**Talking robot toy: product brief**

**Who and why**
- For children from three, bought as a gift in ordinary toy shops.
- It is a battery robot that talks, sings, lights up and rolls about indoors. A child should be able to start it without help.

**What it does**
- Five commands: walk, volume, song, story and music. Pressing one must not push the toy away or tip it.
- Lights in the face, belly, keypad and both hands.
- Rolls at 0.15 to 0.25 m/s on hard floors, and gets away from a wall by itself.
- A child can hold the wheels or shove the toy without breaking the drive.
- Arms are posed by hand over at least 160 degrees and stay where they are put.

**Limits**
- Carton room: 300 mm high, 225 wide, 175 deep, arms lowered.
- At most 700 g with cells.
- Runs on three AA cells, 4.5 V, each 14.5 mm across and 50.5 long.

**Safety**
- EN 71-1: 110 N pressed on the head; 90 N pull on hands and ears; stands on a 10 degree slope.
- A child's push of 50 N on a key, on a side, or on a hand with the arm at the end of its travel.
- EN IEC 62115: cells reached only with a tool; the cover's screw stays with the cover under a 20 N pull.

**Volume, cost and making**
- 100,000 a year.
- Factory cost of 6 euros at most, without cells and carton.
- We are a plastics moulder with a hand assembly line. Our moulds can have two slides at most. Assemblers have screwdrivers, glue, soldering irons and small bench presses.

---

**What the loads ask for**

The 110 N on the head matters most, because it reaches the floor through small wheels. The cost aim matters next: at 6 euros, a second motor or a sensor must earn its place. The push on a raised hand is also severe, since the arm is a long lever on a small stop.

**Turning from a wall without a sensor**

Two driven wheels with a motor each could steer away, but they need a second motor, reversing circuits and a bump switch. One reversing motor still needs the circuit and the switch. I choose one motor and a swivelling turret. An upright shaft drives the wheel axle through a pinion and crown gear. When a wall stops the toy, the reaction in that mesh swings the turret until its wheels point away. No wire enters the turret, so it can turn endlessly.

The wheels are 26 mm across on a 30 mm track. Their outer corners sweep a radius of 21.7 mm, which sets the turret at 48 mm with 1.6 mm walls. It turns in a 51 mm opening.

**A clutch between swinging and stalling**

The stages 8:32, 10:30, 10:25 and 10:16 give 48:1. With the size 130 motor at about 7,500 rpm, the wheels make 156 rpm, or 0.21 m/s. Without the last 1.6:1 the toy would run at 0.34 m/s, which is too fast.

The motor's rated 0.7 mN m becomes 0.7 × 30 × 0.76 = 16 mN m at the output gear. Rolling needs about 3. Swinging the turret needs an estimated 11 to 32, the most when the toy backs into a wall. That peak lasts about a second, so it may exceed the rating.

A 20 N spring presses the output gear on a ring of 6.9 mm mean radius. With dry friction of 0.22 the ring gives 30 mN m, and the spring's end adds about 8, so the clutch slips near 38. The motor stalls near 42. On fresh cells the clutch should therefore slip before the motor locks when a child holds the wheels, though not at a friction of 0.25, which makes 44. It runs dry, acetal on nylon.

**Shafts and gears for small forces**

The output gear's teeth carry 38 mN m / 8.75 mm = 4.3 N, but those of the axle's crown gear 38 / 3 = 13 N. Moulded nylon and acetal should do, to be tested with the wheels held. The pinions on the motor and at the turret are brass, turned and hobbed. Both shafts are headed from 2 mm steel wire. Turning their 3.4 mm collars from bar would cut most of the steel away.

With the turret straight ahead, the head load puts about 37 N on each drive wheel, weight included. It acts 5.5 mm outside the axle's bearing: 37 × 5.5 / 0.785 = 259 MPa. That is near the yield of soft wire, so the wire is bought in a drawn condition. With the turret turned across, one wheel takes more still. The two then stand 76 and 46 mm ahead of the rear wheels, and the load 38. As the toy sinks about its rear wheels, the tyres share the load in that ratio. The front one takes 110 × 38 × 76 / (76² + 46²) = 40 N, about 43 with the weight, or 43 × 5.5 / 0.785 = 301 MPa. Drawn low-carbon steel may yield at about that, so harder wire must be ordered. Only if the front wheel hung clear of the floor would the other take 110 × 38 / 46 = 91 N, and the axle bend.

**Weight low and far back**

The cells could go in the chest, but 70 g raised by 180 mm would lift the centre of mass of a 700 g toy by 18 mm. They lie side by side in the floor plate instead, in a bay of 45 by 56 mm just behind the turret. Laid lengthwise, they would push the bay 11 mm further back and deepen the skirt.

The two rear wheels stand 61 mm behind the turret's axis, as far back as the skirt allows, to help keep a finger on a key from tipping the toy. Two skids hang 2 mm off the floor, 20 mm in front of the drive axle. The toy can lean 6 degrees before they catch it.

**Shells from simple moulds**

The skirt, chest with helmet, and arms each split into two ABS halves with walls of 1.7 mm. The seams run through the shoulder holes and waist, so the halves close round the arms' spigots and the chest's flange. Each skirt half needs one slide, each inner arm half two, and the chest halves none.

Red see-through pieces let the lamps shine out. They are SAN where they only cover or slide, and in the ears, whose 3 mm necks take the 90 N pull, and PC for hands, side trims and the key panel, which take knocks or screws. White plates stand in the side windows, with their flanges behind a sunk sill and the red frames on it, so no edge stands free. A push on a plate goes through its cement to the frame, which bears on the sill.

One screw size, 2.6 × 8, serves 41 places. The battery door has its own.

**Shoulders that hold a pose**

A detent would allow only fixed poses. A rubber ring of 2 mm cord, squeezed to 1.5 mm round each hollow spigot, allows any pose. An arm of about 45 g at 70 mm asks 0.03 N m; the ring should hold about 0.11. A lug stops the arm after 190 degrees and saves the hand's wires, which pass through the spigot.

**Keys and battery door**

Each key works a bought silicone dome that closes at 0.6 N after 1.2 mm. After 2 mm the key's sleeve lands on the dome's foot, so the rest of a hard press goes round the contact into the board.

The battery door lies flush in a rim, hooked at one end and screwed at the other. The screw's 2.5 mm thread is driven once through a 2.05 mm hole, which then holds its 1.8 mm neck.

**Wires, assembly and service**

A four-wire trunk joins the switch board on the floor plate to the main board behind the keys. Every lead to a board ends in a keyed plug. The speaker has a three-pole plug, so it cannot be swapped with a lamp's. The trunk has a loop that lets the floor unit come out far enough to be unplugged.

The turret, gearbox, floor unit and arms are built separately. Two dowels guide the gear cover before any shaft meets its bore. The arms are laid in the chest front, and the chest goes into the skirt front. The two backs, the floor unit, the cells and the door follow. With the backs off, the board, speaker and arms can be changed while the front stands.

**Check against the brief**

- **Size:** met. It is 270 mm high, about 200 wide, and about 158 deep with arms lowered, against 300, 225 and 175.
- **Mass:** to be tested. The working figure of 480 g is an estimate, and with alkaline cells the toy may come nearer 600 g. Both are under 700.
- **Cells and supply:** met, three AA at 4.5 V. Each has 14.7 mm across and 55.3 with its spring, against 14.5 and 50.5.
- **Commands and lights:** not met yet. Four wired lamps serve the face, belly and hands, and a fifth stands on the main board between the walk and volume keys. Five keys are designed, but the chip that answers them and switches the lamps has to be chosen for the length of its songs and stories, and its circuit worked out. The model doesn't have it. Starting the toy alone has to be tried with children: the switch's lever stands 1.8 mm out underneath.
- **Speed:** 0.21 m/s by calculation with the motor and gears as drawn; to be worked out again for the new ones, and tested on the floor.
- **Leaving a wall, and held wheels:** the wall is not met on cells at 1.2 V; the rest, a shove included, is to be tested. The margins between 32, 38 and 42 mN m are narrow, and a heavier toy raises the first. With cells at 1.2 V the motor stalls near 30, so it may stay stuck when backed into a wall. A resettable fuse, not in the model yet, is to guard it then; sure to trip only from 0.42 A, against a stall of about 0.43, it must be chosen with the motor. On such cells the motor also loses 0.9 V / 0.004 V s = 225 rad/s, or 2,150 rpm, so the toy already rolls at only 0.21 × 5,350 / 7,500 = 0.15 m/s, and slower gears alone would miss the speed. It needs a stronger motor, geared slower; motor, ratio and clutch have to be worked out for the weighed toy.
- **Pressing keys:** not met. The top key should slide the toy at 0.8 N and tip it at 1.0, against 0.6 to close. A child easily presses past both, so the keys must go lower or more weight forward.
- **Arms:** travel met at 190 degrees, against 160; holding a pose is to be tested.
- **Slope:** to be tested with the arms forward, when the toy leans on its skids.
- **110 N on the head:** to be tested; the drive axle is the weak spot, above all with the turret turned across.
- **90 N pulls, and 50 N on keys and sides:** to be tested.
- **50 N on a hand at the stop:** to be tested. At 130 mm it puts 420 N on the lug, or 31 MPa on 13.5 mm² of ABS, a thin margin; if it yields, lug and ledge need a broader pad.
- **Battery door:** tool access met; the 20 N pull on its screw is to be tested.
- **Moulds and tools:** met, with two slides at most and hand assembly. The line has no crimping tools, so the leads are bought with their plug contacts crimped on.
- **Cost:** not costed; it must be before release, against the 6 euros. One motor, no bump sensor, headed shafts and one common screw serve it.
- **Volume:** met; moulding, heading and stamping suit 100,000 a year.

**Next**

The model below still has the weaker motor, the fast gears and the keys that tip it, and it lacks the chip with its circuit. All four hold up its release.

1. Press the head with the turret across.
2. Weigh the toy, move keys or weight, settle motor, gears and clutch, and back it into a wall on weak cells.
3. Choose the chip and work out its circuit.

design.py (build123d, millimetres) builds the pieces and their assembly, and ends with product, the parts list, where each made piece names the folder of its shop programs. Its other words: bodies: what moves as one, the first standing still; joins: how the copies of a body hold; joints: a tree, each at 0 in the pose drawn; flexible: thin and springy; stops: copies that meet at the end of a range; couples: gears, screws, belts and cables; followers: pushed along until they touch; rolls: how it runs on the floor; springs: their two ends; cables: drawn only; order: each copy with the way it comes from, and how far; show: about six seconds of the product at work; along: threaded on before the wire is fixed; yearly: how many are made in a year; spec: the ratings, loads, sizes and flows of such a product; drives: what moves each axis; tools: tool points with their payload. Part 1 of 3:

FILE: design.py
"""A talking bump-and-go toy robot. z is up, the face looks toward -y, +x is the robot's left."""

import math
from bisect import bisect
from functools import cache
from itertools import accumulate

from build123d import *


# ================================================================ sizes
WALL, FLOOR_T, THIN, RIB, WEB_T = 1.7, 2.0, 1.6, 1.4, 0.9  # shells; floor plate; small mouldings; ribs; deep webs
DRAFT = 1.0  # degrees on walls, half of it on ribs and bosses
CORNER_R, ROOT_R = 0.8, 0.5  # inside corners between walls; at the roots of ribs and bosses
LIP_H, LIP_AT, LIP_PLAY = 1.5, 0.9, 0.15  # the step in every seam: its height, how far under the skin it lies, its play
LINE_W, LINE_DEEP = 0.7, 0.4  # styling grooves
FACET_PITCH, FACET_W, FACET_DEEP = 3.4, 0.6, 0.3

# Thread-forming screws 2.6 and their bosses
SCREW_D, SCREW_HEAD, SCREW_HEAD_H = 2.6, 4.9, 2.16
SCREW_L, BOSS_D, PILOT_D, CLEAR_D, WELL_D, WELL_BORE, SOCKET = 8, 5.5, 2.08, 2.9, 8, 5.4, 1.2
PC_PILOT_D = 2.25  # in polycarbonate
LED_D, PEG_D, PEG_PLAY = 5, 3, 0.2

# Skirt, level by level: z; x and y of the scoop's corner, and of the buttress's inner and outer edge; y of the flank's ends; x and y of the back corner.
SKIRT_Z = 12
SKIRT_ROWS = [
    (10, 48, -57, 54, -62, 64, -62, -30, 39, 56, 59),
    (17, 47, -60, 53, -66, 64, -66, -39, 45, 57, 62),
    (26, 45, -58, 52, -67, 63, -67, -45, 49, 56, 63),
    (40, 41, -52, 51, -65, 61, -65, -45, 50, 53, 61),
    (56, 38, -39, 49, -58, 58, -58, -37, 46, 49, 56),
    (61, 38, -38, 48, -55, 57, -55, -34, 44, 48, 54),
    (85, 37, -32, 45, -40, 53, -40, -17, 31, 43, 44),
    (101, 37, -22, 43, -28, 50, -28, -7, 19, 40, 34),
    (112, 35, -14, 40, -18, 47, -18, -5, 12, 37, 26),
    (120, 31, -8, 35, -11, 41, -11, -4, 8, 33, 18),
    (127, 20, -5, 24, -7, 29, -7, -3, 5, 22, 12),
]
SKIRT_RADII = (2.5, 2.5, 3, 8), (10, 10)  # corners of the front half, of the back half
FLANK_X, FLANK_Z, FLANK_SLOPE = 79, 22, 0.225
HEM_ARCH, HEM_ARCH_X = 1.6, (45, 52)  # between the buttresses' feet the hem is so much higher; where its ramps begin and end
# Belly: z; half width and y of its flat face; x and y of its cheek; x at the seam; x and y of its back corner.
BELLY_ROWS = [
    (40, 6, -38.5, 10, -31, 12, 10, 40),
    (57, 12, -41.5, 20, -31, 22, 20, 48),
    (85, 17, -46, 29, -28, 31, 28, 48),
    (112, 20.5, -50.5, 35, -24, 36, 34, 44),
    (132, 22, -53.8, 36.5, -24, 37.5, 34, 39),
    (138, 22, -53.5, 37, -24, 38, 34, 37),
    (143, 20, -48, 35, -22, 36.5, 31, 32),
    (147.5, 14, -35, 28, -17, 30, 23, 20),
]
BELLY_RADII = (9, 24), (10,)
COLLAR_Z, COLLAR = 155.5, (32.5, 37, 29)  # half width, depth in front, depth behind
COLLAR_FOOT = [(140, 2.6), (146, 1.8), (148.3, 0.5), (150.5, 0)]  # z, and how far it flares
NECK, WAIST_PLAY = (28, 31.5, 24.5), 0.2
WAIST_T, WAIST_IN, WAIST_OUT, WAIST_KEY_X, WAIST_KEY_T = 2.4, 2, 1.2, 9, 1.1  # collar's ledge and chest's flange; spigot inside the neck, flange outside it
LEDGE_LINES = [[(-27.5, 14), (-27.5, 56)], [(27.5, 14), (27.5, 56)], [(-39, 40), (39, 40)]]
BELLY_LINES = [[(-13.5, 144.6), (-11, 142.2), (11, 142.2), (13.5, 144.6)], [(-17.5, 143.6), (-13, 139), (13, 139), (17.5, 143.6)]]
SKIRT_SCREWS = [(s * x, y, z) for x, y, z in ((26, -25, 132), (49, -23, 78)) for s in (1, -1)]
FLOOR_SCREWS, FLOOR_HOLE_D = [(s * x, y) for x, y in ((58, -56.5), (42, 53)) for s in (1, -1)], 3.3

LENS_TOP, LENS_FOOT, LENS_HALF = 133, 53, (14.8, 6.2)
LENS_Y, LENS_SLOPE, LENS_T = -52.9, 0.1645, 2.1  # its seat at the top; lean; thickness
LENS_PEGS, LENS_LAMP_Z, TROUGH, LENS_LAMP_DEEP = (124, 63), 100, 4.4, 8.5
LENS_PEG_L = TROUGH + THIN + 0.5

# Side trim, in its own plane: corner and radius
TRIM = [(-35, 0.5, 5), (-43.5, 16, 25), (-24, 51, 110), (-4.5, 79.5, 10), (13, 79, 10), (34, 51, 80), (48, 15, 24), (39, 0.5, 6), (0, 0, 0)]  # it narrows from the seam, for draft
TRIM_T, TRIM_RIM, TRIM_PLAY = 1.2, 2.4, 0.15  # how far the frame stands proud at the seam; its width; its play all round
# The flank has a window with a sunk sill. The frame lies on the sill and the side plate's flange behind it, so that both halves of the skirt close into a channel.
SILL_DEEP, SILL_T, SILL_PLAY, SIDE_PLATE_FOOT = 1.7, 1.3, 0.1, 4.6
GATE_RELIEF = 2.4  # a gap in the lower sill at the seam, in which the vestige of the frame's gate stands free
SILL_TOP_Z, WEB_X = 108, 60  # where the seam's lip begins over the window; how far the wells' webs reach toward it

# Chest, station by station from the middle out: x, underside, top, depth in front, depth behind, fullness.
SHOULDER_Z, CHEST_X = 203, 57
CHEST_ROWS = [(0, 156.5, 236.5, 47, 39, 2.35), (15, 157, 236.2, 46, 38.5, 2.35), (30, 159, 235.5, 42.5, 37, 2.3), (44, 166, 233.5, 35.5, 33, 2.2), (58.5, 178, 228, 24, 24.5, 2)]
CHEST_LINES = [[(56, 203.5), (44, 202), (33, 200.5), (22, 197.5)], [(44, 202), (42, 199), (28.5, 196), (25, 198.3)]]
CHEST_WINDOW = [(0, 213.5), (8.5, 213.5), (12.5, 203), (19.5, 190), (16, 166.5), (11, 166.5), (5, 168.5), (0, 168.5)]
CHEST_SCREWS = [(s * x, y, z) for x, y, z in ((36, -18, 219), (31, -18, 177)) for s in (1, -1)] + [(0, 0, 257)]
HEAD_Z, HEAD_R, FACE_Y = 237.5, 29.5, -12.5
CREST_W, CREST_H, BROW_R = 21, 3, 28.6
VISOR_R, VISOR_Y, VISOR_PEG, VISOR_LAMP_Z = 27, -4.5, (15, 246), 246
EAR_D, EAR_H, EAR_RISE, EAR_SEAT = 16, 2.8, 21, 29.7
SPEAKER_AT, GRILLE = (0, 29, 199), ((0, 1), (4.5, 6), (9, 12), (13.5, 18))  # rings of sound holes: radius, count

# Chest panel, in its own plane: half outlines of its face and of its foot
PANEL_AT, PANEL_LEAN, PANEL_DEEP, PANEL_FACE_T = (0, -49.5, 187), 18, 24, 3
PANEL_EDGE = [(0, 27), (11.5, 27), (13.5, 13.5), (23, 3.5), (17, -27.5), (0, -23.5)]
PANEL_FOOT = [(0, 28.2), (13.2, 28.2), (17, 15.5), (27.5, 4.5), (21.5, -32), (0, -25)]
PANEL_ARCH_R = 50  # of its lower edge
KEYS = {"walk": (0, 0), "volume": (0, 17.5), "song": (-10, -11), "story": (0, -17), "music": (10, -11)}
WALK_KEY_D, KEY_D, KEY_PROUD, KEY_PLAY, KEY_BRIM = 14, 8, 2.4, 0.3, 0.8
# Under each key stands a conductive silicone dome. It closes after 0.2 + 1.0, at the worst (height 0.3, travel 0.15) after 1.65
KEY_IDLE, KEY_STOP = 0.2, 2  # how far a key goes until it meets its dome, and until its sleeve lands on the dome's foot
DOME_H, DOME_D, DOME_FOOT, DOME_BUTTON, DOME_TRAVEL, DOME_PEG, DOME_PITCH, DOME_HOLE = 7, 9, 0.8, 3.6, 1, 1.35, 7.2, 1.3
BOARD_DEEP, BOARD_T = 18, 1.6
BOARD_SCREWS = [(s * u, v) for u, v in ((8.5, 10.5), (12.5, -19.5)) for s in (1, -1)]  # four bosses round the keys
BOARD = [(0, 23), (10, 23), (25, 10), (25, -13), (15, -23), (0, -23)]
KEYPAD_LAMP, LED_PITCH = (0, 8.75), 2.54  # on the board's front, midway between the walk and volume keys' domes; between a lamp's legs
# Keyed sockets, JST PH, on the boards' backs: middle of the pins, turn, poles. The speaker's has three, the middle one empty, so that it can't be swapped with a lamp's.
SOCKETS = {"trunk": (20, -6.5, 90, 4), "belly": (0, -8.5, 0, 2), "speaker": (-20, -4, -90, 3), "visor": (9, 17.5, 0, 2), "left": (20, 4, 90, 2), "right": (-20, 4, -90, 2)}
FLOOR_SOCKETS = {"trunk": (-8, 0, 90, 4), "cells": (-8, 9.2, 90, 2), "motor": (-8, -9.2, 90, 2)}
PH_PITCH, PH_HOLE, PH_END, PH_SIDES, PH_H, PH_WALL, PH_DEEP, PH_MATED = 2, 0.75, 1.95, (-2.8, 1.7), 6, 0.5, 4.85, 8

# Arm: about the shoulder axis, with x = 0 on its seam and +x outward
ARM_X, DRUM_W, DRUM_D, DRUM_END_D, STUB_D = 69, 23.5, 53, 50, 18.5
ARM_ANGLE = {1: -2, -1: 2}  # how far each arm is raised
RING_W, CAP_D, CAP_DISH, RING_PEG_R = 8.2, 35, 3, 21
ELBOW_DROP, FOREARM_DIP, FOREARM_L = 43, 35, 71
ELBOW_T = 3.2  # the forearm's end wall, in which the upper arm stands
FOREARM_ROWS = [(-2.5, -39.5, 62, 15.6), (-12, -49.5, 48, 19.6), (-28.7, -63, 37, 23.8), (-45, -74.5, 35, 26.6), (-54, -80.8, 35, 27.5)]  # centre y, z; dip; radius
BLISTER_R, BLISTER_X = 14, (7, 17.5)
ARM_SCREWS = ((50, 19), (50, -19))  # along and across the forearm
STUB_SCREW_Z, DRUM_SCREW_Z, HAND_LAMP_AT = -31, 17, 57
SPIGOT_D, SPIGOT_BORE, FLANGE_D, SPIGOT_PLAY, SEAT_X, SEAT_T = 16, 8, 21, 0.3, 48.9, 2
ORING_ID, ORING_CORD, GROOVE_D, GROOVE_W = 13, 2, 13.3, 2.6  # O-ring 13 x 2, squeezed by a quarter; in silicone grease it holds 0.11 N m against the arm's 0.03
LUG_R, LUG_HALF, LUG_PAD, LUG_T, LEDGE_T, SWING = 18, 9.2, 5, 3, 2.4, (-5, 185)  # the shoulder's stop bears 50 N at the hand
WIRE_D, CHEST_GRIP_X, ARM_GRIP_AT, GRIP_T = 1.1, 31, 30, 1.1  # each hand's leads lie in a slotted rib on either side of the shoulder, with a tie behind it
HAND_R, HAND_H, HAND_FLANGE, HAND_T = 24.2, 21.5, 25.3, 1.4
GATE_FLAT = 0.6  # on the hand's flange, so that the gate's vestige stands free in the cuff's groove
CLAW_AT, CLAW_TIP, CLAW, KNUCKLE_D, KNUCKLE_H = 13.5, 30, (4.8, 6), 10.5, 21
HAND_TURN = {1: 45, -1: -10}

# Floor plate, battery bay and wheels
FLOOR_TOP, SKID, SKID_Z = SKIRT_Z + FLOOR_T, (51, -41), 2  # with its arms forward on a 10 degree slope it leans 6 degrees onto the skids, and stands
TURRET_Y, TURRET_D, TURRET_OPENING, TURRET_LOW, TURRET_TOP = -21, 48, 51, 4.5, 29.4
TYRE_STRETCH = 0.03
WHEEL_D, WHEEL_W, TRACK, RIM_D, RIM_RIDGE, TURRET_SCREW_Y, BEARING_X = 26, 6, 30, 21, 0.5, 16, 9.5
AXLE_Z = WHEEL_D / 2
REAR, REAR_PIN_L, ARCH_SCREW = (51, 40), 16, 11.8  # as far back as the skirt allows: a finger on the top key moves the toy at 0.8 N and tips it at 1.0, the key closes at 0.6
WHEEL_RIM_H = 2.5  # under the plate, round each rear wheel's opening
ARCH_FOOT_W, ARCH_FOOT_T, NEST_H, NEST_T, NEST_PLAY = 7, 2.2, 1.5, 1, 0.1  # a nest round each end of the foot locates the arch
CELL_D, CELL_L, CELL_PITCH, BAY_Y, BAY_TOP = 14.3, 50.3, 15, 30, 26.7  # AA, IEC R6
CELL_Z = SKIRT_Z + 7.25
FLOOR_RIB_H = BAY_TOP + THIN - FLOOR_TOP  # level with the bay's roof
ROOF_FIELD, ROOF_T, ROOF_RAMP = (48, 41), 1.4, 5  # between its walls the bay's roof is thinner; the step runs out at 1 in 5
CONTACT_T, CONTACT_W, CONTACT_H, TAG_W, TAG_L, TAG_BEND = 0.5, 10, 12.5, 4, 7.5, 0.25
CELL_SPRING = dict(wire=0.5, outer=4.4, active_coils=4, free_length=8, fitted_length=5)
BAY_X = (CELL_L + CELL_SPRING["fitted_length"]) / 2 + CONTACT_T
DOOR_X, DOOR_W, DOOR_SCREW_X, DOOR_EAR_D, DOOR_HOOK_Y, DOOR_SLIDE = (-35, 31.5), 49, 33, 10, 18.5, 3
DOOR_R, DOOR_PLAY, DOOR_RIM_T, DOOR_LEAD_IN = 3, 0.2, 1, 0.3  # the door lies flush in a rim under the plate, so that no finger gets under its edges
# The door's screw is captive. Its short M2.5 thread is driven once through the door's tight hole, which then holds its neck: 6 mm2 of ABS in shear, 150 N against
# the 20 N of EN IEC 62115. Undone, the thread lies inside the door's tower, and the tower slides with the door in a slot of the floor plate.
DOOR_THREAD, DOOR_PITCH, DOOR_SCREW_L, DOOR_THREAD_L, DOOR_NECK_D, DOOR_HOLE_D = 2.5, 0.45, 10, 3.5, 1.8, 2.05
TOWER_D, TOWER_H, TOWER_PLAY = 5.4, 4, 0.4
INSERT_KNURL, INSERT_L = 4, 4  # brass heat-set insert M2.5
INSERT_HOLE = INSERT_KNURL - 0.5  # the catalogue's hole, d + 1.0; the knurl melts into its wall and is left off the insert
SWITCH_AT, SWITCH_BODY, SWITCH_LEVER, SWITCH_TRAVEL, SWITCH_PITCH, SWITCH_HOLE = (50, -10), (12.7, 6.9, 8), (4, 3, 4), 4, 4.7, 1.6
SWITCH_BOARD, SWITCH_SCREW_Y, SWITCH_BOARD_Z = (24, 32), 9.5, FLOOR_TOP + SWITCH_BODY[2] + 0.2

# Gear train, 48:1. Each gear: module, teeth, profile shift.
SHAFT_D, SHAFT_END, RUN_D, BACKLASH = 2, 0.2, 2.2, 0.05  # backlash: off each tooth
PRESS_D, PINION_BORE, BONDED_BORE = 1.94, 1.95, 2.03  # on knurls: plastic hubs, the brass pinion; on the motor's plain shaft, with retaining compound
MOTOR_PINION, CROWN = (0.5, 8, 0.4), 32
CROWN_PINION, IDLER = (0.6, 10, 0.3), (0.6, 30, -0.3)
IDLER_PINION, OUTPUT = (0.7, 10, 0.3), (0.7, 25, -0.3)
TURRET_PINION, AXLE_CROWN, AXLE_CROWN_D = (0.6, 10, 0.3), 16, 12.8
IDLER_Y = TURRET_Y + OUTPUT[0] * (OUTPUT[1] + IDLER_PINION[1]) / 2
CROWN_Y = IDLER_Y + IDLER[0] * (IDLER[1] + CROWN_PINION[1]) / 2
BASE_Z, CASE_TOP, CASE_T, CASE_X, CASE_Y, TURRET_NECK_D, COLLAR_TOP = 31, 54.5, 1.2, 13.2, (-32, 50), 8, 36
CASE_SCREWS = [(s * 10, y) for y in (-28.8, 14) for s in (1, -1)]
BASE_SCREWS = [(s * x, y) for x, y in ((29.5, -27), (22, 0)) for s in (1, -1)]
MOTOR_Y, MOTOR_Z, MOTOR_D, MOTOR_FLATS, MOTOR_L, MOTOR_BOSS = CROWN_Y + 16, 43.9, 20.1, 15.1, 25, 6.1  # size 130
CLUTCH_Z, CLUTCH_D, GEAR_W = COLLAR_TOP + 0.2, 15, 3
CLUTCH_SPRING = dict(wire=0.7, outer=4.4, active_coils=7, free_length=10.9, fitted_length=8)  # 6.9 N/mm, 20 N
SPRING_Z = CLUTCH_Z + 2 * GEAR_W
WASHER_Z, WASHER_T = SPRING_Z + CLUTCH_SPRING["fitted_length"], 0.3
CLIP_D, CLIP_T, CLIP_GROOVE = 4, 0.4, 1.5  # DIN 6799
CLIP_ZS = CLUTCH_Z - CLIP_T, WASHER_Z + WASHER_T  # one under the clutch disc and one over the spring
SHAFT_Z, SHAFT_L, PINION_Z, PINION_W, MOTOR_PINION_W = 16, 38.5, 17, 3.5, 5
# Each press ends on a stop: the turret's pinion and the axle's crown gear on a headed collar, the wheels on the floors of their bores.
# The crown gear's seat is thicker than the axle, so that its bore passes over the wheel's knurl untouched.
SHAFT_COLLAR_D, SHAFT_COLLAR_T, CROWN_SEAT_D, HUB_CAP = 3.4, 0.8, 2.4, 1.2
AXLE_L, TURRET_BOSS_Z = TRACK + WHEEL_W - 2 * HUB_CAP, PINION_Z + PINION_W + SHAFT_COLLAR_T + 0.2
# Two dowels of the base take the cover's lugs before any shaft meets its bore; two sockets under the base take the floor plate's bosses.
# Of each pair the first is round and locates; the second is a slot that points at the first, only clocks, and takes up 0.4 either way of the mouldings' shrinkage.
SLOT_L = 0.8
DOWELS, DOWEL_D, DOWEL_H, DOWEL_PLAY, BASE_SOCKETS, BASE_SOCKET_H = [(18.5, -8), (-18.5, -24)], 3, 12.5, 0.06, BASE_SCREWS[::3], 1.5
NOTCH_Y, NOTCH_W, NOTCH_H = MOTOR_Y + MOTOR_L + 3.3, 3.2, 2.4  # the motor's leads lie in a fork of the base, and leave by an open notch in the cover's rim
PIN_Z, PIN_L, IDLER_Z, MESH_Z = 34.5, 20, 39, 42.8  # the idler's wheel passes 0.6 over the output gear, clear of its gate's vestige

LEAN = math.tan(math.radians(DRAFT))
PAST = LIP_H + 0.3  # the room in a half shell reaches so far past its seam
FRONT, BACK, CUT = -1, 1, Mode.SUBTRACT
UP, DOWN, STAND = Vector(0, 0, 1), Vector(0, 0, -1), (Align.CENTER, Align.CENTER, Align.MIN)


def dipped(y, z, dip):
    """A plane at (0, y, z) whose normal points forward and down by dip."""
    return Plane((0, y, z), (1, 0, 0), (0, -math.cos(math.radians(dip)), -math.sin(math.radians(dip))))


PANEL = dipped(*PANEL_AT[1:], PANEL_LEAN)
FOREARM = dipped(0, -ELBOW_DROP, FOREARM_DIP)
FLANK = Plane((FLANK_X, 0, FLANK_Z), (0, 1, 0), (1, 0, FLANK_SLOPE))
EARS = [Plane((0, 0, HEAD_Z), (0, s, 0), (s * math.cos(math.radians(EAR_RISE)), 0, math.sin(math.radians(EAR_RISE)))) for s in (1, -1)]


# ================================================================ forms that many pieces share
def both(half):
    """A whole outline from its right half, which starts and ends on the middle line."""
    whole = half + [(-x, y) for x, y in half[-2:0:-1]]
    return [p for p, a, b in zip(whole, whole[-1:] + whole, whole[1:] + whole[:1]) if not a[1] == p[1] == b[1]]


def prism(points, plane, start, end):
    return Solid.extrude(Face(Wire.make_polygon([plane.from_local_coords((*p, start)) for p in points])), plane.z_dir * (end - start))


def turned(points, plane=Plane.XY):
    """A profile of (radius, height) turned about the plane's normal."""
    return Solid.revolve(Face(Wire.make_polygon([plane.from_local_coords((0, r, h)) for r, h in points])), 360, Axis(plane.origin, plane.z_dir))


def post(at, way, d, length, lean=LEAN / 2):
    """A round post of diameter d at its tip, growing with its draft along way."""
    plane = Plane(at, z_dir=way)
    return Solid.make_cone(d / 2, d / 2 + length * lean, length, plane) if lean else Solid.make_cylinder(d / 2, length, plane)


def pilot(at, way, length, d=PILOT_D):
    """The drafted hole in which a screw forms its thread."""
    return post(Vector(at) + Vector(way) * length, -Vector(way), d - length * LEAN, length)


def block(xs, ys, tip, root, lean=LEAN / 2, plane=Plane.XY):
    """A rib or pocket, xs by ys at its tip, growing with its draft toward its root."""
    frame = lambda g, z: Wire.make_polygon([plane.from_local_coords((x, y, z)) for x, y in ((min(xs) - g, min(ys) - g), (max(xs) + g, min(ys) - g), (max(xs) + g, max(ys) + g), (min(xs) - g, max(ys) + g))])
    return Solid.make_loft([frame(0, tip), frame(lean * abs(root - tip), root)], ruled=True)


def span(middle, size):
    return middle - size / 2, middle + size / 2


def well(at, way, length):
    """The tube in which a screw's head sits: its body, and its socket for the boss, clearance hole and counterbore."""
    at, way = Vector(at), Vector(way)
    r, s, b = CLEAR_D / 2, BOSS_D / 2 + 0.15, WELL_BORE / 2
    bore = [(0, -SOCKET), (s + 0.15, -SOCKET), (s, 0), (r, 0), (r, THIN), (b, THIN), (b + length * LEAN / 2, length), (0, length)]
    return post(at - way * SOCKET, way, WELL_D, length), turned(bore, Plane(at, z_dir=way))


def wire_grip(plane, slotted):
    """A rib from the shell to the seam, across two leads that run along the plane's y. They are pushed into its slot; the other half's rib shuts it."""
    rib = block((-3, 3), span(0, GRIP_T), 0, 50, LEAN / 2, plane)
    return rib.cut(block(span(0, WIRE_D), (-2, 2), 2 * WIRE_D + 0.2, -1, 0, plane)) if slotted else rib


def depth(body, at, way):
    """How far it is from a point to the far side of a body."""
    return max((p - Vector(at)).dot(Vector(way)) for p, _ in body.find_intersection_points(Axis(at, way)))


def inside_corners(part, where=lambda point: True):
    """The edges at which two faces meet in a sharp inside corner; where picks among them by their middles."""
    sides, corners = {}, []
    for face in part.faces():
        for edge in face.edges():
            sides.setdefault(edge, []).append((face, edge))
    for (one, edge), (other, _) in (pair for pair in sides.values() if len(pair) == 2):
        a, b = one.normal_at(edge @ 0.5), other.normal_at(edge @ 0.5)
        if a.get_angle(b) > 35 and a.cross(b).dot(edge % 0.5) < 0 and where(edge @ 0.5):
            corners.append(edge)
    return corners


def room_corners(shell, room, way, where=lambda point: True):
    """The inside corners that the core forms in a half shell, clear of its lip and of the slots for wires."""
    return inside_corners(shell, lambda point: point.dot(way) > 2 * LIP_H and where(point) and room.is_inside(point, 0.01))


def seam(body, normal, zone, outer, inner, start, end):
    """A strip along a half shell's seam, from outer to inner inside its skin and from start to end along the normal."""
    rim = max((f for f in body.faces().filter_by(GeomType.PLANE) if abs(f.center().dot(normal)) < 1e-4), key=lambda f: f.area).outer_wire()
    smooth = lambda e: Edge.make_spline([e @ (k / 16) for k in range(17)]) if e.geom_type == GeomType.OFFSET else e
    wide, narrow = (Face(Wire([smooth(e) for e in rim.offset_2d(-inset).edges()])) for inset in (outer, inner))
    band = wide.cut(narrow)
    return [strip for face in band.faces() for strip in Solid.extrude(face.translate(normal * start), normal * (end - start)).intersect(zone).solids()]


def lip(body, way, zone, inner=WALL + 1):
    """The tongue on the seam of the half shell that lies along way; hollowing the shell gives its inner face."""
    return seam(body, -way, zone(0), LIP_AT + LIP_PLAY, inner, 0, LIP_H)


def rebate(body, way, zone):
    return seam(body, way, zone(0.3), LIP_AT, WALL + 0.7, -0.5, LIP_H + 0.1)


def lines(paths, skin, reach):
    """Styling grooves: paths of (x, z), sunk into a skin that faces forward."""
    with BuildPart() as grooves:
        with BuildSketch(Plane.XZ.offset(reach[0])):
            for a, b in (pair for path in paths for pair in zip(path, path[1:])):
                SlotCenterPoint((Vector(a) + Vector(b)) / 2, b, LINE_W)
        extrude(amount=reach[1] - reach[0])
        add(skin.translate((0, LINE_DEEP, 0)), mode=CUT)
    return grooves.part


def diamonds(outline, angle=45):
    """The lattice of facets between the grooves, inside a flat outline."""
    size = outline.bounding_box().diagonal
    count = int(size / FACET_PITCH / 2) + 1
    run, rise = FACET_PITCH / math.cos(math.radians(angle)) / 2, FACET_PITCH / math.sin(math.radians(angle)) / 2
    middle, land = outline.bounding_box().center(), 1 - FACET_W / FACET_PITCH
    spots = [middle + Vector(i * run, j * rise) for i in range(-2 * count, 2 * count + 1) for j in range(-2 * count, 2 * count + 1) if (i + j) % 2 == 0]
    corners = [Vector(run * land, 0), Vector(0, rise * land), Vector(-run * land, 0), Vector(0, -rise * land)]
    return [Face(Wire.make_polygon([p + c for c in corners])) for p in spots if all(outline.is_inside(p + c * 0.8) for c in corners)]


def even(rows, count):
    """Rows at even steps along curves that pass through the given ones and never overshoot them."""
    steps = [math.hypot(b[0] - a[0], max(abs(v - u) for u, v in zip(a[1:], b[1:]))) for a, b in zip(rows, rows[1:])]
    rates = [[(v - u) / h for u, v in zip(a, b)] for a, b, h in zip(rows, rows[1:], steps)]
    slopes = [rates[0], *([2 * p * q / (p + q) if p * q > 0 else 0 for p, q in zip(a, b)] for a, b in zip(rates, rates[1:])), rates[-1]]
    out = []
    for i in range(count):
        s, k = i * sum(steps) / (count - 1), 0
        while k < len(steps) - 1 and s > steps[k]:
            s, k = s - steps[k], k + 1
        t, h = s / steps[k], steps[k]
        out.append([(1 + 2 * t) * (1 - t) ** 2 * a + t * (1 - t) ** 2 * h * p + t * t * (3 - 2 * t) * b + t * t * (t - 1) * h * q for a, b, p, q in zip(rows[k], rows[k + 1], slopes[k], slopes[k + 1])])
    return out


def arch(centre, across, out, n, lean=1.5 * LEAN):
    """Half an oval on the chord centre +- across, bulging by out; n is 2 for an ellipse and more for a fuller one. Its ends lean in, for draft."""
    turns = [k * math.pi / 200 for k in range(201)]
    rise = [math.sin(t) ** (2 / n) if 0 < k < 200 else 0 for k, t in enumerate(turns)]
    taper = lean * out.length / across.length
    fine = [centre + across * ((1 - taper * r) * math.copysign(abs(math.cos(t)) ** (2 / n), math.cos(t))) + out * r for t, r in zip(turns, rise)]
    run = [0, *accumulate((b - a).length for a, b in zip(fine, fine[1:]))]
    spots = [(bisect(run, s := run[-1] * k / 12) - 1, s) for k in range(1, 12)]
    points = [fine[0], *(fine[i] + (fine[i + 1] - fine[i]) * ((s - run[i]) / (run[i + 1] - run[i])) for i, s in spots), fine[-1]]
    ends = [(out * way - across * taper).normalized() * (run[-1] / 12) for way in (1, -1)]
    return Wire([Edge.make_spline(points, ends, parameters=list(range(13)), scale=False), Edge.make_line(points[-1], points[0])])


def oval(side, sizes, rows, past=0.0):
    """Half an upright oval column through rows of (z, set in by, way its top falls from the seam)."""
    deep = sizes[1] if side == FRONT else sizes[2]
    return Solid.make_loft([arch(Vector(0, -side * past, z), Vector(sizes[0] - inset, 0, 0), Vector(0, side, -0.6 * LEAN * fall) * (deep - inset + past), 2.15) for z, inset, fall in rows], ruled=True)


def half_space(side, start=0.0):
    return block((-150, 150), (side * start, side * 150), -20, 300, 0)


# ================================================================ skirt
def flank(z):
    """x of the skirt's side at the seam: flat under the trim, rolled in above and below it."""
    return FLANK_X - FLANK_SLOPE * (z - FLANK_Z) - 0.028 * max(z - 100, 0) ** 2 - 0.052 * max(24 - z, 0) ** 2


def tower(levels, radii, side, wall, past):
    """Half a body, lofted up through levels of (z, corners from the middle round to the seam), set in by wall and reaching past the seam."""
    wires, flip = [], lambda p: Vector(-p.X, p.Y, p.Z)
    way = lambda corners: [Vector(0, corners[0][1]), *(Vector(*p) for p in corners)]
    for k, (z, corners) in enumerate(levels):
        (z0, below), (z1, above) = levels[max(k - 1, 0)], levels[min(k + 1, len(levels) - 1)]
        here, below, above, sides = way(corners), way(below), way(above), []
        for i, (a, b) in enumerate(zip(here, here[1:])):
            along = (b - a).normalized()
            out = Vector(-along.Y, along.X) * side
            slope = (above[i] + above[i + 1] - below[i] - below[i + 1]).dot(out) / (2 * (z1 - z0))
            sides.append((a - out * wall * min(math.hypot(1, slope), 2.4), along))
        sides.append((Vector(0, -side * past), Vector(-1, 0)))
        points = [p + u * ((q - p).cross(v).Z / u.cross(v).Z) + Vector(0, 0, z) for (p, u), (q, v) in zip(sides, sides[1:])]
        chain, bends = [flip(points[0]), *points], []
        for a, b, c, r in zip(chain, chain[1:], chain[2:], radii):
            r = max(r + wall * side * math.copysign(1, (b - a).cross(c - b).Z), 0.8)
            cut = max(r * math.tan(math.radians((b - a).get_angle(c - b)) / 2), 0.4)
            bends.append((b + (a - b).normalized() * min(cut, 0.46 * (a - b).length), b, b + (c - b).normalized() * min(cut, 0.46 * (c - b).length)))
        edges, at = [], flip(points[-1])
        for bend in [tuple(map(flip, bend[::-1])) for bend in bends[::-1]] + bends:
            edges += [Edge.make_line(at, bend[0]), Edge.make_bezier(*bend)]
            at = bend[2]
        wires.append(Wire([*edges, Edge.make_line(at, points[-1]), Edge.make_line(points[-1], flip(points[-1]))]))
    return Solid.make_loft(wires)


@cache
def flare(side, wall=0.0, past=0.0):
    """Half the flared lower skirt, with its buttresses and toe ledge."""
    levels = []
    for z, bx, by, cx, cy, dx, dy, ey, gy, hx, hy in even(SKIRT_ROWS, 30):
        x, lean = flank(z), LEAN * (1 + max(z - 100, 0) / 8)
        levels.append((z, [(bx, by), (cx, cy), (dx, dy), (x + ey * lean, ey), (x, 0)] if side == FRONT else [(hx, hy), (x - gy * lean, gy), (x, 0)]))
    return tower(levels, SKIRT_RADII[side == BACK], side, wall, past)


@cache
def belly(side, wall=0.0, past=0.0):
    """Half the upright wedge that carries the waist."""
    levels = [(z, [(fx, fy), (cx, cy), (sx, 0)] if side == FRONT else [(bx, by), (sx, 0)]) for z, fx, fy, cx, cy, sx, bx, by in even(BELLY_ROWS, 26)]
    return tower(levels, BELLY_RADII[side == BACK], side, wall, past)


def under_hem():
    """All that lies below the hem, which rises a little toward the seam, and is arched under the toe ledge."""
    (inner, outer), low = HEM_ARCH_X, SKIRT_Z - 0.5
    toe = Face(Wire.make_polygon([(x, -80, z) for x, z in ((-outer, low), (outer, low), (inner, SKIRT_Z + HEM_ARCH - 0.4), (-inner, SKIRT_Z + HEM_ARCH - 0.4))]))
    hem = prism([(-80, -20), (80, -20), (80, SKIRT_Z - 0.2), (0, SKIRT_Z + 0.8), (-80, SKIRT_Z - 0.2)], Plane.YZ, -120, 120)
    return hem.fuse(Solid.extrude(toe, Vector(0, 1, LEAN) * 30))


@cache
def skirt_body(side, wall=0.0):
    """Half the skirt as a solid; with a wall, the room inside it."""
    past, top = PAST * bool(wall), COLLAR_Z - wall * WAIST_T / WALL
    collar = [(z - 0.3 * wall, wall - grow, 0) for z, grow in COLLAR_FOOT] + ([(top, wall, 1)] if wall else [(top - 1.5, 0, 1), (top - 0.45, 0.45, 1), (top, 1.5, 1)])
    with BuildPart() as body:
        add(flare(side, wall, past))
        add(belly(side, wall, past))
        add(oval(side, COLLAR, collar, past))
        if not wall:
            add(under_hem(), mode=CUT)
            split(bisect_by=Plane.YZ)
            fillet(inside_corners(body.part, lambda p: LENS_FOOT - 5 < p.Z < LENS_TOP), CORNER_R)  # where the belly leaves the skirt
            mirror(about=Plane.YZ)
    return body.part.solid()


def lens_outline(grow):
    with BuildSketch() as outline:
        Polygon(*[(s * (x + grow), z) for s, x, z in ((1, LENS_HALF[1], LENS_FOOT - grow), (1, LENS_HALF[0], LENS_TOP + grow), (-1, LENS_HALF[0], LENS_TOP + grow), (-1, LENS_HALF[1], LENS_FOOT - grow))], align=None)
        fillet(outline.vertices().group_by(Axis.Y)[-1], 6 + grow)
        fillet(outline.vertices().group_by(Axis.Y)[0], 4 + grow)
    return outline.face()


def lens_y(z):
    return LENS_Y + LENS_SLOPE * (LENS_TOP - z)


def on_lens(face, behind):
    """A flat outline of (x, z) laid on the lens's seat, or so far behind it."""
    return face.transform_geometry(Matrix([[1, 0, 0, 0], [0, -LENS_SLOPE, -1, lens_y(0) + behind], [0, 1, 0, 0], [0, 0, 0, 1]]))


def lens_step(grow, front, behind, flared=0.0):
    return Solid.make_loft([on_lens(lens_outline(grow + g), y).outer_wire() for g, y in ((flared, front), (0, behind))], ruled=True)


def floor_lug(x, y):
    """The lug for a floor screw, and what the slide forms in it: the pilot hole and a pocket that keeps the wall even."""
    side = math.copysign(1, y)
    lug = block(span(x, BOSS_D), (FLOOR_TOP + 0.05, FLOOR_TOP + 7.6), side * BOSS_D / 2 - y, -side * 75, 0.6 * LEAN, Plane.XZ)
    hole, pocket = post((x, y, FLOOR_TOP + 6.6), DOWN, PILOT_D - 0.1, 12), block(span(x, 2.6), (y + side * 2.4, y + side * 3.8), FLOOR_TOP + 6, SKIRT_Z - 4)
    return lug, [hole, pocket]


def trim_outline(inset):
    with BuildSketch() as outline:
        Polygon(*[p[:2] for p in TRIM[::-1]], align=None)
        for u, v, r in TRIM:
            if r:
                fillet(outline.vertices().sort_by_distance((u, v, 0))[0], r)
        if inset:
            offset(amount=-inset, kind=Kind.INTERSECTION)
    return outline.face()


def trim_slab(inset, low, high):
    return Solid.extrude(trim_outline(inset).translate((0, 0, low)), UP * (high - low))


def outside(level, lean):
    """In the flank's plane: all that lies further out than a face which is at level on the seam, and rises from there by lean."""
    return prism([(-70, level + 70 * lean), (0, level), (70, level + 70 * lean), (70, 20), (-70, 20)], Plane.XZ, -110, 20)


def over_sill():
    return outside(-SILL_DEEP, LEAN / 2)


def over_sill_back(play=0.0):
    return outside(-SILL_DEEP - SILL_T - play, -LEAN / 2)


def on_flanks(shape):
    left = FLANK.from_local_coords(shape)
    return [left, left.mirror(Plane.YZ)]


def side_windows():
    """Each flank's window with the rebate round it. The sill thins toward the seam on both faces: the core forms it, and it slides into its channel."""
    rebate, relief = trim_slab(-TRIM_PLAY, -3, 2).intersect(over_sill()).solid(), block(span(0, GATE_RELIEF), (0, TRIM_RIM + 1), 1, -6, 0)
    return on_flanks(rebate.fuse(trim_slab(TRIM_RIM, -6, 1), relief))


FLANGE_TOP = COLLAR_Z - WAIST_T - WAIST_PLAY
FLANGE_FOOT = FLANGE_TOP - WAIST_T


def waist_keys(side, play=0.0):
    """Ribs that prop the collar's ledge, and keep the chest from twisting by notches in its flange.."""
    plane = Plane((0, 0, 0), (1, 0, 0), (0, side, 0))
    return [block(span(s * WAIST_KEY_X, WAIST_KEY_T + play), (-side * (FLANGE_FOOT - 1), -side * (COLLAR_Z - 1)), 15, 45, LEAN / 2, plane) for s in (1, -1)]


def waist_opening(side):
    """The hole in the collar. Its upper edge is broken for the radius under the chest's neck."""
    inset = WAIST_IN - WAIST_PLAY
    return oval(side, NECK, [(FLANGE_FOOT - 2, inset, 1), (COLLAR_Z - ROOT_R, inset, 1), (COLLAR_Z + ROOT_R, inset - 2 * ROOT_R, 1)], 1)


def well_webs():
    """They tie each long lower screw well to the wall behind it and over it.."""
    plane, level = Plane((0, 0, 0), (1, 0, 0), (0, 1, 0)), lambda x, z: ((x, math.copysign(WEB_X, x)), span(-z, WEB_T))
    return [block(*sizes, 5, 50, LEAN / 2, plane) for x, _, z in SKIRT_SCREWS[2:] for sizes in (level(x, z), (span(x, WEB_T), (-z, -COLLAR_Z)))]


def skirt_half(side):
    skin, room, way = skirt_body(side), skirt_body(side, WALL), Vector(0, side, 0)
    lugs = [floor_lug(x, y) for x, y in FLOOR_SCREWS if y * side > 0]
    zone = lambda grow: block((-100, 100), (-5, 5), SILL_TOP_Z - grow, 151 + grow, 0)
    with BuildPart() as inside:
        add(room)
        add(on_flanks(over_sill_back()), mode=CUT)
        add([lug for lug, _ in lugs] + waist_keys(side), mode=CUT)
        if side == FRONT:
            add([post(at, way, BOSS_D, 40) for at in SKIRT_SCREWS], mode=CUT)
            add([lens_step(1.4, -3, THIN, 0.2), lens_step(-1, -3, TROUGH + THIN, 0.3)], mode=CUT)
            add(post((0, lens_y(LENS_LAMP_Z) + LENS_LAMP_DEEP, LENS_LAMP_Z), way, LED_D + 3, 5), mode=CUT)
        else:
            add([well(at, way, 85)[0] for at in SKIRT_SCREWS] + well_webs(), mode=CUT)
    with BuildPart() as shell:
        add(skin)
        if side == FRONT:
            add(lip(skin, way, zone))
        add(inside.part, mode=CUT)
        low_step = lambda p: abs(p.X) < LENS_HALF[0] + 2 and p.Z < LENS_TOP + 2 and p.Y < lens_y(p.Z) + THIN - 0.1  # behind the lens's seat
        on_lug = lambda p: any(abs(p.X - x) < BOSS_D and y * side > 0 for x, y in FLOOR_SCREWS) and p.Z < FLOOR_TOP + 9
        fillet(room_corners(shell.part, room, way, lambda p: not low_step(p) and not on_lug(p)), ROOT_R)
        if side == FRONT:
            add([pilot(at, way, min(depth(room, at, way), 24)) for at in SKIRT_SCREWS], mode=CUT)
            reflector = lens_step(-2.6, -1, TROUGH, 0.3)
            add([lens_step(0.15, -5, 0), reflector.fillet(CORNER_R, reflector.faces().filter_by(GeomType.PLANE).sort_by(Axis.Y)[-1].edges())], mode=CUT)  # the lens's seat and its reflector
            add([post((0, lens_y(z), z), -way, d + PEG_PLAY, LENS_LAMP_DEEP + 1, 0) for z, d in ((LENS_PEGS[0], PEG_D), (LENS_PEGS[1], PEG_D), (LENS_LAMP_Z, LED_D))], mode=CUT)
            add([lines(LEDGE_LINES, flare(FRONT), (30, 70)), lines(BELLY_LINES, belly(FRONT), (38, 60))], mode=CUT)
        else:
            add([post(Vector(at) - way * SOCKET, way, WELL_D, SOCKET - at[1]) for at in SKIRT_SCREWS])
            add(rebate(skin, way, zone), mode=CUT)
            add([well(at, way, 85)[1] for at in SKIRT_SCREWS], mode=CUT)
        add(waist_opening(side), mode=CUT)
        add(side_windows(), mode=CUT)
        add([hole for _, draws in lugs for hole in draws], mode=CUT)
    return shell.part


def make_skirt_front():
    return skirt_half(FRONT)


def make_skirt_back():
    return skirt_half(BACK)


def make_belly_lens():
    with BuildPart() as lens:
        add(lens_step(-0.2, 0.6 - LENS_T, 0).fuse(lens_step(-0.2, -LENS_T, 0.6 - LENS_T, -0.6)))
        add(lens_step(-2.2, -LENS_T - 1, FACET_DEEP - LENS_T), mode=CUT)
        add([Solid.extrude(on_lens(face, -LENS_T), (0, FACET_DEEP, 0)) for face in diamonds(lens_outline(-2.8), 33)])
        add([post((0, lens_y(z) + LENS_PEG_L, z), (0, -1, 0), PEG_D - 0.1, LENS_PEG_L + 0.5) for z in LENS_PEGS])
    return lens.part


@cache
def make_left_trim():
    with BuildPart() as trim:
        add(trim_slab(0, -SILL_DEEP - 1, TRIM_T))
        chamfer(trim.faces().sort_by(Axis.Z)[-1].edges(), 0.3)
        add(trim_slab(TRIM_RIM, -5, 5), mode=CUT)
        add(over_sill(), mode=Mode.INTERSECT)
    return trim.part


@cache
def make_left_side_plate():
    """A shallow cap that stands through the window."""
    face, wall, draft = TRIM_T - 0.1, TRIM_RIM + TRIM_PLAY, SIDE_PLATE_FOOT * LEAN
    cap = lambda inset, top, foot: Solid.make_loft([trim_outline(inset - grow).outer_wire().translate((0, 0, z)) for grow, z in ((0, top), (draft, foot))], ruled=True)
    with BuildPart() as plate:
        add(trim_slab(TRIM_PLAY, -SIDE_PLATE_FOOT, -SILL_DEEP))
        add(over_sill_back(SILL_PLAY), mode=CUT)
        add(cap(wall, face, 0.5 - SIDE_PLATE_FOOT))
        add(cap(wall + RIB, face - THIN, -SIDE_PLATE_FOOT - 0.5), mode=CUT)
    return plate.part


def mirrored(part):
    with BuildPart() as other:
        add(part)
        mirror(about=Plane.YZ, mode=Mode.REPLACE)
    return other.part


def make_right_trim():
    return mirrored(make_left_trim())


def make_right_side_plate():
    return mirrored(make_left_side_plate())


# ================================================================ chest and helmet
@cache
def barrel(side, wall=0.0, past=0.0):
    """Half the chest's barrel, set in by wall and reaching past the seam."""
    rows, wires = even([(-r[0], *r[1:]) for r in CHEST_ROWS[:0:-1]] + CHEST_ROWS, 15), []
    for k, row in enumerate(rows):
        a, b = rows[max(k - 1, 0)], rows[min(k + 1, len(rows) - 1)]
        low, top, front, back = (row[i] + wall * math.hypot(1, (b[i] - a[i]) / (b[0] - a[0])) * (1 if i == 1 else -1) for i in range(1, 5))
        wires.append(arch(Vector(row[0], -side * past, (low + top) / 2), UP * (top - low) / 2, Vector(0, side, 0) * ((front if side == FRONT else back) + past), row[5]))
    return Solid.make_loft(wires)


def neck(side, wall=0.0, past=0.0):
    return oval(side, NECK, [(COLLAR_Z + wall, wall, -1), (COLLAR_Z + 17, wall - 3.4, 0)], past)


def helmet(wall):
    """The dome with its crest, flat in front where the visor sits."""
    r, crest, half = HEAD_R - wall, HEAD_R + CREST_H - wall, CREST_W / 2 - wall
    with BuildPart() as dome:
        with BuildSketch(Plane.YZ.rotated((0, 0, 90)).shift_origin((0, 0, HEAD_Z))):
            with BuildLine():
                RadiusArc((0, r), (r, 0), r)
                TangentArc((r, 0), (r + 2.2, -5), tangent=(0, -1))
                Polyline((r + 2.2, -5), (r - 6, -18), (0, -18), (0, r))
            make_face()
        revolve(axis=Axis.Z)
        with BuildPart(mode=Mode.ADD):
            add(turned([(0, -half - 2), (r - 6, -half - 2), (crest - 1.4, -half + 0.8), (crest - 0.5, -half + 2.2), (crest, 0), (crest - 0.5, half - 2.2), (crest - 1.4, half - 0.8), (r - 6, half + 2), (0, half + 2)], Plane((0, 0, HEAD_Z), (0, 0, -1), (1, 0, 0))))
            add(prism([(-40, HEAD_Z - 40), (40, HEAD_Z - 40), (40, HEAD_Z - 12), (0, HEAD_Z - 12), (-40, HEAD_Z)], Plane.YZ, -20, 20), mode=CUT)
            add(prism([(FACE_Y - 6, HEAD_Z + 23.5 - wall), (-3.5, HEAD_Z + 33 - wall), (-3.5, 300), (-40, 300), (-40, HEAD_Z - 20), (FACE_Y - 6, HEAD_Z - 20)], Plane.YZ, -20, 20), mode=CUT)
        add(half_space(FRONT, -FACE_Y - wall), mode=CUT)
    return dome.part


VISOR = Plane((0, FACE_Y, HEAD_Z), (1, 0, 0), (0, -1, 0))
VISOR_RIM = math.sqrt(VISOR_R**2 - (FACE_Y - VISOR_Y) ** 2)


@cache
def chest_body(side, wall=0.0):
    """Half the chest as a solid; with a wall, the room inside it."""
    past, end, lean = PAST * bool(wall), CHEST_X - wall, 0.6 * LEAN * 60
    with BuildPart() as body:
        add(barrel(side, wall, past))
        add(prism([(end, 0), (end - lean, 60), (lean - end, 60), (-end, 0), (lean - end, -60), (end - lean, -60)], Plane.XY, 100, 300), mode=Mode.INTERSECT)
        add(neck(side, wall, past))
        add(helmet(wall).cut(half_space(-side, past)))
        add(oval(side, NECK, [(z, WAIST_IN + wall, 0) for z in (FLANGE_TOP - 1 - 4 * past, COLLAR_Z + 4)], past))  # spigot into the collar
        if not wall:
            spigot_room = oval(side, NECK, [(z, WAIST_IN - WAIST_PLAY / 2, 0) for z in (FLANGE_FOOT - 2, COLLAR_Z)])
            notches = [key.cut(spigot_room) for key in waist_keys(side, 2 * WAIST_PLAY)]
            add(oval(side, NECK, [(FLANGE_FOOT, -WAIST_OUT, -1), (FLANGE_TOP, -WAIST_OUT, 1)]))  # its flange
            fillet(inside_corners(body.part, lambda p: p.Z < COLLAR_Z + 1), ROOT_R)  # in the waist's groove
            add(notches, mode=CUT)
            add([turned([(0, EAR_SEAT - 4), (EAR_D / 2 + 2.2, EAR_SEAT - 4), (EAR_D / 2 + 0.7, EAR_SEAT - 0.15), (0, EAR_SEAT)], ear).cut(half_space(-side)) for ear in EARS])
            if side == FRONT:
                add(turned([(VISOR_RIM + 0.15, -1), (VISOR_RIM + 0.15, 1.2), (BROW_R - 1, 1.2), (BROW_R - 0.2, 0), (BROW_R, -7), (VISOR_RIM - 3, -7)], VISOR))
    return body.part.solid()


LUG_KNEE = Vector(LUG_PAD - LUG_R, 0.6 * LEAN * (LUG_R - LUG_PAD) - LUG_HALF)  # y and z where the pad begins that lands on the ledge


def shoulder_ribs(side):
    """The inner bearing of each shoulder, the ledge that ties it to the chest's end and stops the lug, and the grip for the leads.."""
    plane, ribs = Plane((0, 0, SHOULDER_Z), (1, 0, 0), (0, side, 0)), []
    drop = (LUG_R - LUG_PAD / 2) * LEAN / 2 - LUG_KNEE.rotate(Axis.Z, -SWING[0]).Y
    for s in (1, -1):
        ribs.append(block(span(s * SEAT_X, SEAT_T), (-40, 40), 0, 45, LEAN / 2, plane))
        ribs.append(block((s * SEAT_X, s * CHEST_X), (side * drop, side * (drop + LEDGE_T)), 0, 45, LEAN / 2, plane))
        ribs.append(wire_grip(Plane((s * CHEST_GRIP_X, 0, SHOULDER_Z), UP, (0, side, 0)), side == FRONT))
    return ribs


def grille():
    x, y, z = SPEAKER_AT
    return [(x + r * math.cos(2 * math.pi * k / n), y, z + r * math.sin(2 * math.pi * k / n)) for r, n in GRILLE for k in range(n)]

def ear_holes():
    return [post(ear.origin + ear.z_dir * (HEAD_R - 4), ear.z_dir, PEG_D + 0.2, 6, 0) for ear in EARS]


def spigot_hole(s):
    return post((s * (SEAT_X - 3), 0, SHOULDER_Z), (s, 0, 0), SPIGOT_D + SPIGOT_PLAY, CHEST_X - SEAT_X + 5, 0)


def chest_half(side):
    skin, room, way = chest_body(side), chest_body(side, WALL), Vector(0, side, 0)
    zone = lambda grow: block(span(0, 2 * (SEAT_X - 3 + grow)), (-5, 5), 164 - grow, 250, 0).cut(block(span(0, 2 * (HEAD_R + 5 - grow)), (-9, 9), 225, 260, 0))
    with BuildPart() as inside:
        add(room)
        add(shoulder_ribs(side), mode=CUT)
        if side == FRONT:
            add([post(at, way, BOSS_D, 40 if at[1] else -FACE_Y) for at in CHEST_SCREWS], mode=CUT)
            behind_board = block((-60, 60), (-60, 60), -BOARD_DEEP, -80, 0, PANEL)
            add([block(span(s * 22.8, THIN), (184, 198), 25, 50, LEAN / 2, Plane.XZ).cut(behind_board) for s in (1, -1)], mode=CUT)  # the board bears on these
        else:
            add([well(at, way, 55)[0] for at in CHEST_SCREWS], mode=CUT)
            seat = Plane(SPEAKER_AT, z_dir=way)
            add(turned([(18.2, -1.5), (19.4, -1.5), (19.6, 15), (16.7, 15), (17, 0), (18.1, 0)], seat), mode=CUT)  # ring for a 36 mm speaker
    with BuildPart() as shell:
        add(skin)
        fillet(inside_corners(shell.part, lambda p: COLLAR_Z + 1 < p.Z < COLLAR_Z + 12), CORNER_R)  # where the neck leaves the chest
        if side == FRONT:
            add(lip(skin, way, zone))
        else:
            fillet(inside_corners(shell.part, lambda p: abs(p.X) < CREST_W and p.Z > HEAD_Z - 4), ROOT_R)  # beside the crest
        add(inside.part, mode=CUT)
        fillet(room_corners(shell.part, room, way, lambda p: abs(p.Y - SPEAKER_AT[1]) > 0.01), ROOT_R)  # all but the speaker's seat
        if side == FRONT:
            add([pilot(at, way, depth(room, at, way)) for at in CHEST_SCREWS], mode=CUT)
            add(prism(both(CHEST_WINDOW), Plane.XZ, 26, 60), mode=CUT)
            add([post((x, FACE_Y - 1, z), -way, d + PEG_PLAY, WALL + 1.5, 0) for x, z, d in ((*VISOR_PEG, PEG_D), (-VISOR_PEG[0], VISOR_PEG[1], PEG_D), (0, VISOR_LAMP_Z, LED_D))], mode=CUT)
            add(lines([[(s * x, z) for x, z in path] for path in CHEST_LINES for s in (1, -1)], barrel(FRONT), (18, 55)), mode=CUT)
        else:
            add([post(Vector(at) - way * SOCKET, way, WELL_D, SOCKET - at[1] + 0.5) for at in CHEST_SCREWS])
            add(rebate(skin, way, zone), mode=CUT)
            add([well(at, way, 55)[1] for at in CHEST_SCREWS], mode=CUT)
            add([post(at, way, 2.4, 15, 0) for at in grille()], mode=CUT)
        add([*ear_holes(), spigot_hole(1), spigot_hole(-1)], mode=CUT)
    return shell.part


def make_chest_front():
    return chest_half(FRONT)


def make_chest_back():
    return chest_half(BACK)


def ball(radius, z):
    return Solid.make_sphere(radius, Plane((0, 0, z), (0, 0, -1), (0, 1, 0)))


def facet_cut(outline, radius, z):
    """The diamond grooves in the top of a ball."""
    lattice = outline.cut(*diamonds(outline)).faces().sort_by(SortBy.AREA)[-1]
    return Solid.extrude(lattice.translate((0, 0, z + 2)), UP * radius).cut(ball(radius - FACET_DEEP, z))


def make_visor():
    """Built on the helmet's face, with z forward."""
    centre, chest = FACE_Y - VISOR_Y, VISOR.to_local_coords(barrel(FRONT)).translate((0, 0.1, 0))
    with BuildSketch() as field:
        Circle(VISOR_RIM - 1.6)
        with Locations((0, 54.5)):
            Circle(60, mode=Mode.INTERSECT)
    with BuildPart() as visor:
        add(ball(VISOR_R, centre))
        split(bisect_by=Plane.XY)
        add(ball(VISOR_R - WALL, centre), mode=CUT)
        add(chest, mode=CUT)
        add([post((s * VISOR_PEG[0], VISOR_PEG[1] - HEAD_Z, -WALL), UP, PEG_D, 15).intersect(ball(VISOR_R - 0.8, centre)).solid() for s in (1, -1)])
        add(facet_cut(field.face(), VISOR_R, centre), mode=CUT)
    return visor.part


def make_ear():
    r, neck, wall = EAR_D / 2, PEG_D / 2, HEAD_R - WALL - EAR_SEAT
    with BuildPart() as ear:
        with BuildSketch(Plane.YZ):
            with BuildLine():
                Polyline((0, EAR_H - 0.3), (0, wall - 1.7), (3, wall - 1.55), (3, wall - 0.35), (neck, wall - 0.25), (neck, -0.05), (r, 0.05), (r, 0.7))  # its button is caught in the seam
                ThreePointArc((r, 0.7), (r - 0.6, EAR_H - 1.1), (r - 2, EAR_H - 0.5))
                Line((r - 2, EAR_H - 0.5), (0, EAR_H - 0.3))
            make_face()
        revolve(axis=Axis.Z)
    return ear.part


def panel_ring(z, inset):
    f = -z / PANEL_DEEP
    with BuildSketch() as outline:
        Polygon(*both([(a + (c - a) * f, b + (d - b) * f) for (a, b), (c, d) in zip(PANEL_EDGE, PANEL_FOOT)])[::-1], align=None)
        if inset:
            offset(amount=-inset, kind=Kind.INTERSECTION)
        middle, *corners = outline.vertices().sort_by_distance((0, PANEL_EDGE[-1][1], 0))
        fillet(corners, 1.2)
        fillet(outline.vertices().sort_by_distance(middle)[0], PANEL_ARCH_R)
    return outline.face().outer_wire().translate((0, 0, z))


def panel_body():
    return Solid.make_loft([panel_ring(0, 1.8), panel_ring(-1.5, 0), panel_ring(-PANEL_DEEP, 0)], ruled=True)


def key_d(name):
    return WALK_KEY_D if name == "walk" else KEY_D


def make_chest_panel():
    with BuildPart() as panel:
        add(panel_body())
        add(Solid.make_loft([panel_ring(-PANEL_FACE_T, 1.7), panel_ring(-PANEL_DEEP - 1, 1.7)], ruled=True), mode=CUT)
        fillet(inside_corners(panel.part), CORNER_R)
        for chest in (barrel(FRONT), neck(FRONT)):
            add(PANEL.to_local_coords(chest), mode=CUT)
        add([post((*at, -BOARD_DEEP), UP, BOSS_D, BOARD_DEEP - 2) for at in BOARD_SCREWS])
        fillet(inside_corners(panel.part, lambda p: abs(p.Z + PANEL_FACE_T) < 0.01), ROOT_R)
        add([pilot((*at, -BOARD_DEEP), UP, BOARD_DEEP - 2.5, PC_PILOT_D) for at in BOARD_SCREWS], mode=CUT)
        add([post((*at, 1), DOWN, key_d(name) + KEY_PLAY, PANEL_FACE_T + 1.2, 0) for name, at in KEYS.items()], mode=CUT)
    return panel.part


def key(d):
    """A cap with a brim behind the panel, a stem for the dome's button and a sleeve that takes a hard press to the dome's foot. Its inside is."""
    r, brim, stem, sleeve = d / 2, -PANEL_FACE_T, DOME_H + KEY_IDLE - BOARD_DEEP, DOME_FOOT + KEY_STOP - BOARD_DEEP
    root = [(r - 1.2, brim - 1.1), (r - 1.3, 0.1), (3.95, 0.35)] if d > KEY_D else [(3.9, brim - 1.1)]
    with BuildPart() as cap:
        with BuildSketch(Plane.YZ):
            with BuildLine():
                ThreePointArc((0, KEY_PROUD), (r * 0.6, KEY_PROUD - 0.35), (r - 0.5, KEY_PROUD - 1))
                Polyline((r - 0.5, KEY_PROUD - 1), (r - 0.06, KEY_PROUD - 1.6), (r, brim), (r + KEY_BRIM, brim), (r + KEY_BRIM, brim - 1.1), *root,
                         (3.8, sleeve), (2.8, sleeve), (2.65, 0.2), (1.15, 0.6), (1.05, stem), (0, stem), (0, KEY_PROUD))
            make_face()
        revolve(axis=Axis.Z)
    return cap.part


def make_walk_key():
    return key(WALK_KEY_D)


def make_small_key():
    return key(KEY_D)


def pins(socket):
    """Where a socket's pins stand on its board, from the first."""
    x, y, turn, poles = socket
    return [Vector(x, y) + Vector((k - (poles - 1) / 2) * PH_PITCH, 0).rotate(Axis.Z, turn) for k in range(poles)]


def make_board():
    with BuildPart() as board:
        with BuildSketch():
            Polygon(*both(BOARD)[::-1], align=None)
            with Locations(*BOARD_SCREWS):
                Circle(CLEAR_D / 2, mode=CUT)
            with Locations(*KEYS.values()), GridLocations(DOME_PITCH, 0, 2, 1):
                Circle(DOME_HOLE / 2, mode=CUT)
            with Locations(KEYPAD_LAMP), GridLocations(LED_PITCH, 0, 2, 1):
                Circle(PH_HOLE / 2, mode=CUT)
            with Locations(*[pin for socket in SOCKETS.values() for pin in pins(socket)]):
                Circle(PH_HOLE / 2, mode=CUT)
        extrude(amount=BOARD_T)
    return board.part


# ================================================================ arms
OUTER, INNER = 1, -1
ACROSS = Plane((0, 0, 0), (0, 0, 1), (1, 0, 0))  # for turning about the shoulder axis
SPIGOT_END, FLANGE_FACE = (SEAT_X - GROOVE_W / 2 - ARM_X - back for back in (2.6, 0.25))


def arm_screws():
    return [FOREARM.from_local_coords((0, across, along)) for along, across in ARM_SCREWS] + [Vector(0, 0, STUB_SCREW_Z), Vector(0, 0, DRUM_SCREW_Z)]


def forearm(side, wall, past):
    rows = even([(k * 20, *row) for k, row in enumerate(FOREARM_ROWS)], 9)
    planes = [(dipped(y, z, dip), r - wall) for _, y, z, dip, r in rows]
    (first, r0), (last, r1) = planes[0], planes[-1]
    rim, cap = FOREARM.offset(FOREARM_L), wall * ELBOW_T / WALL
    if wall:
        sections = [(first.offset(cap), r0 + 0.4 * cap, 1), *((p, r, 0) for p, r in planes[1:-1]), (rim.offset(-3.5 - wall), r1, -1)]
        return Solid.make_loft([arch(p.origin - Vector(side * past, 0, 0), p.y_dir * r, (Vector(side, 0, 0) + p.z_dir * tilt * LEAN) * (r + past), 2) for p, r, tilt in sections])
    ring = lambda p, r, tilt: arch(p.origin, p.y_dir * r, (Vector(side, 0, 0) + p.z_dir * tilt * LEAN) * r, 2)
    middle = [ring(first.offset(1.5), r0 + 0.3, 1), *(ring(p, r, 0) for p, r in planes[1:-1]), ring(rim.offset(-3), r1, -1)]
    elbow = Solid.make_loft([ring(first, r0 - 1.5, 1), ring(first.offset(0.4), r0 - 0.4, 1), middle[0]], ruled=True)
    cuff = Solid.make_loft([middle[-1], ring(rim.offset(-1), r1 - 0.4, -1), ring(rim, r1 - 1.4, -1)], ruled=True)
    return Solid.make_loft(middle).fuse(elbow, cuff)
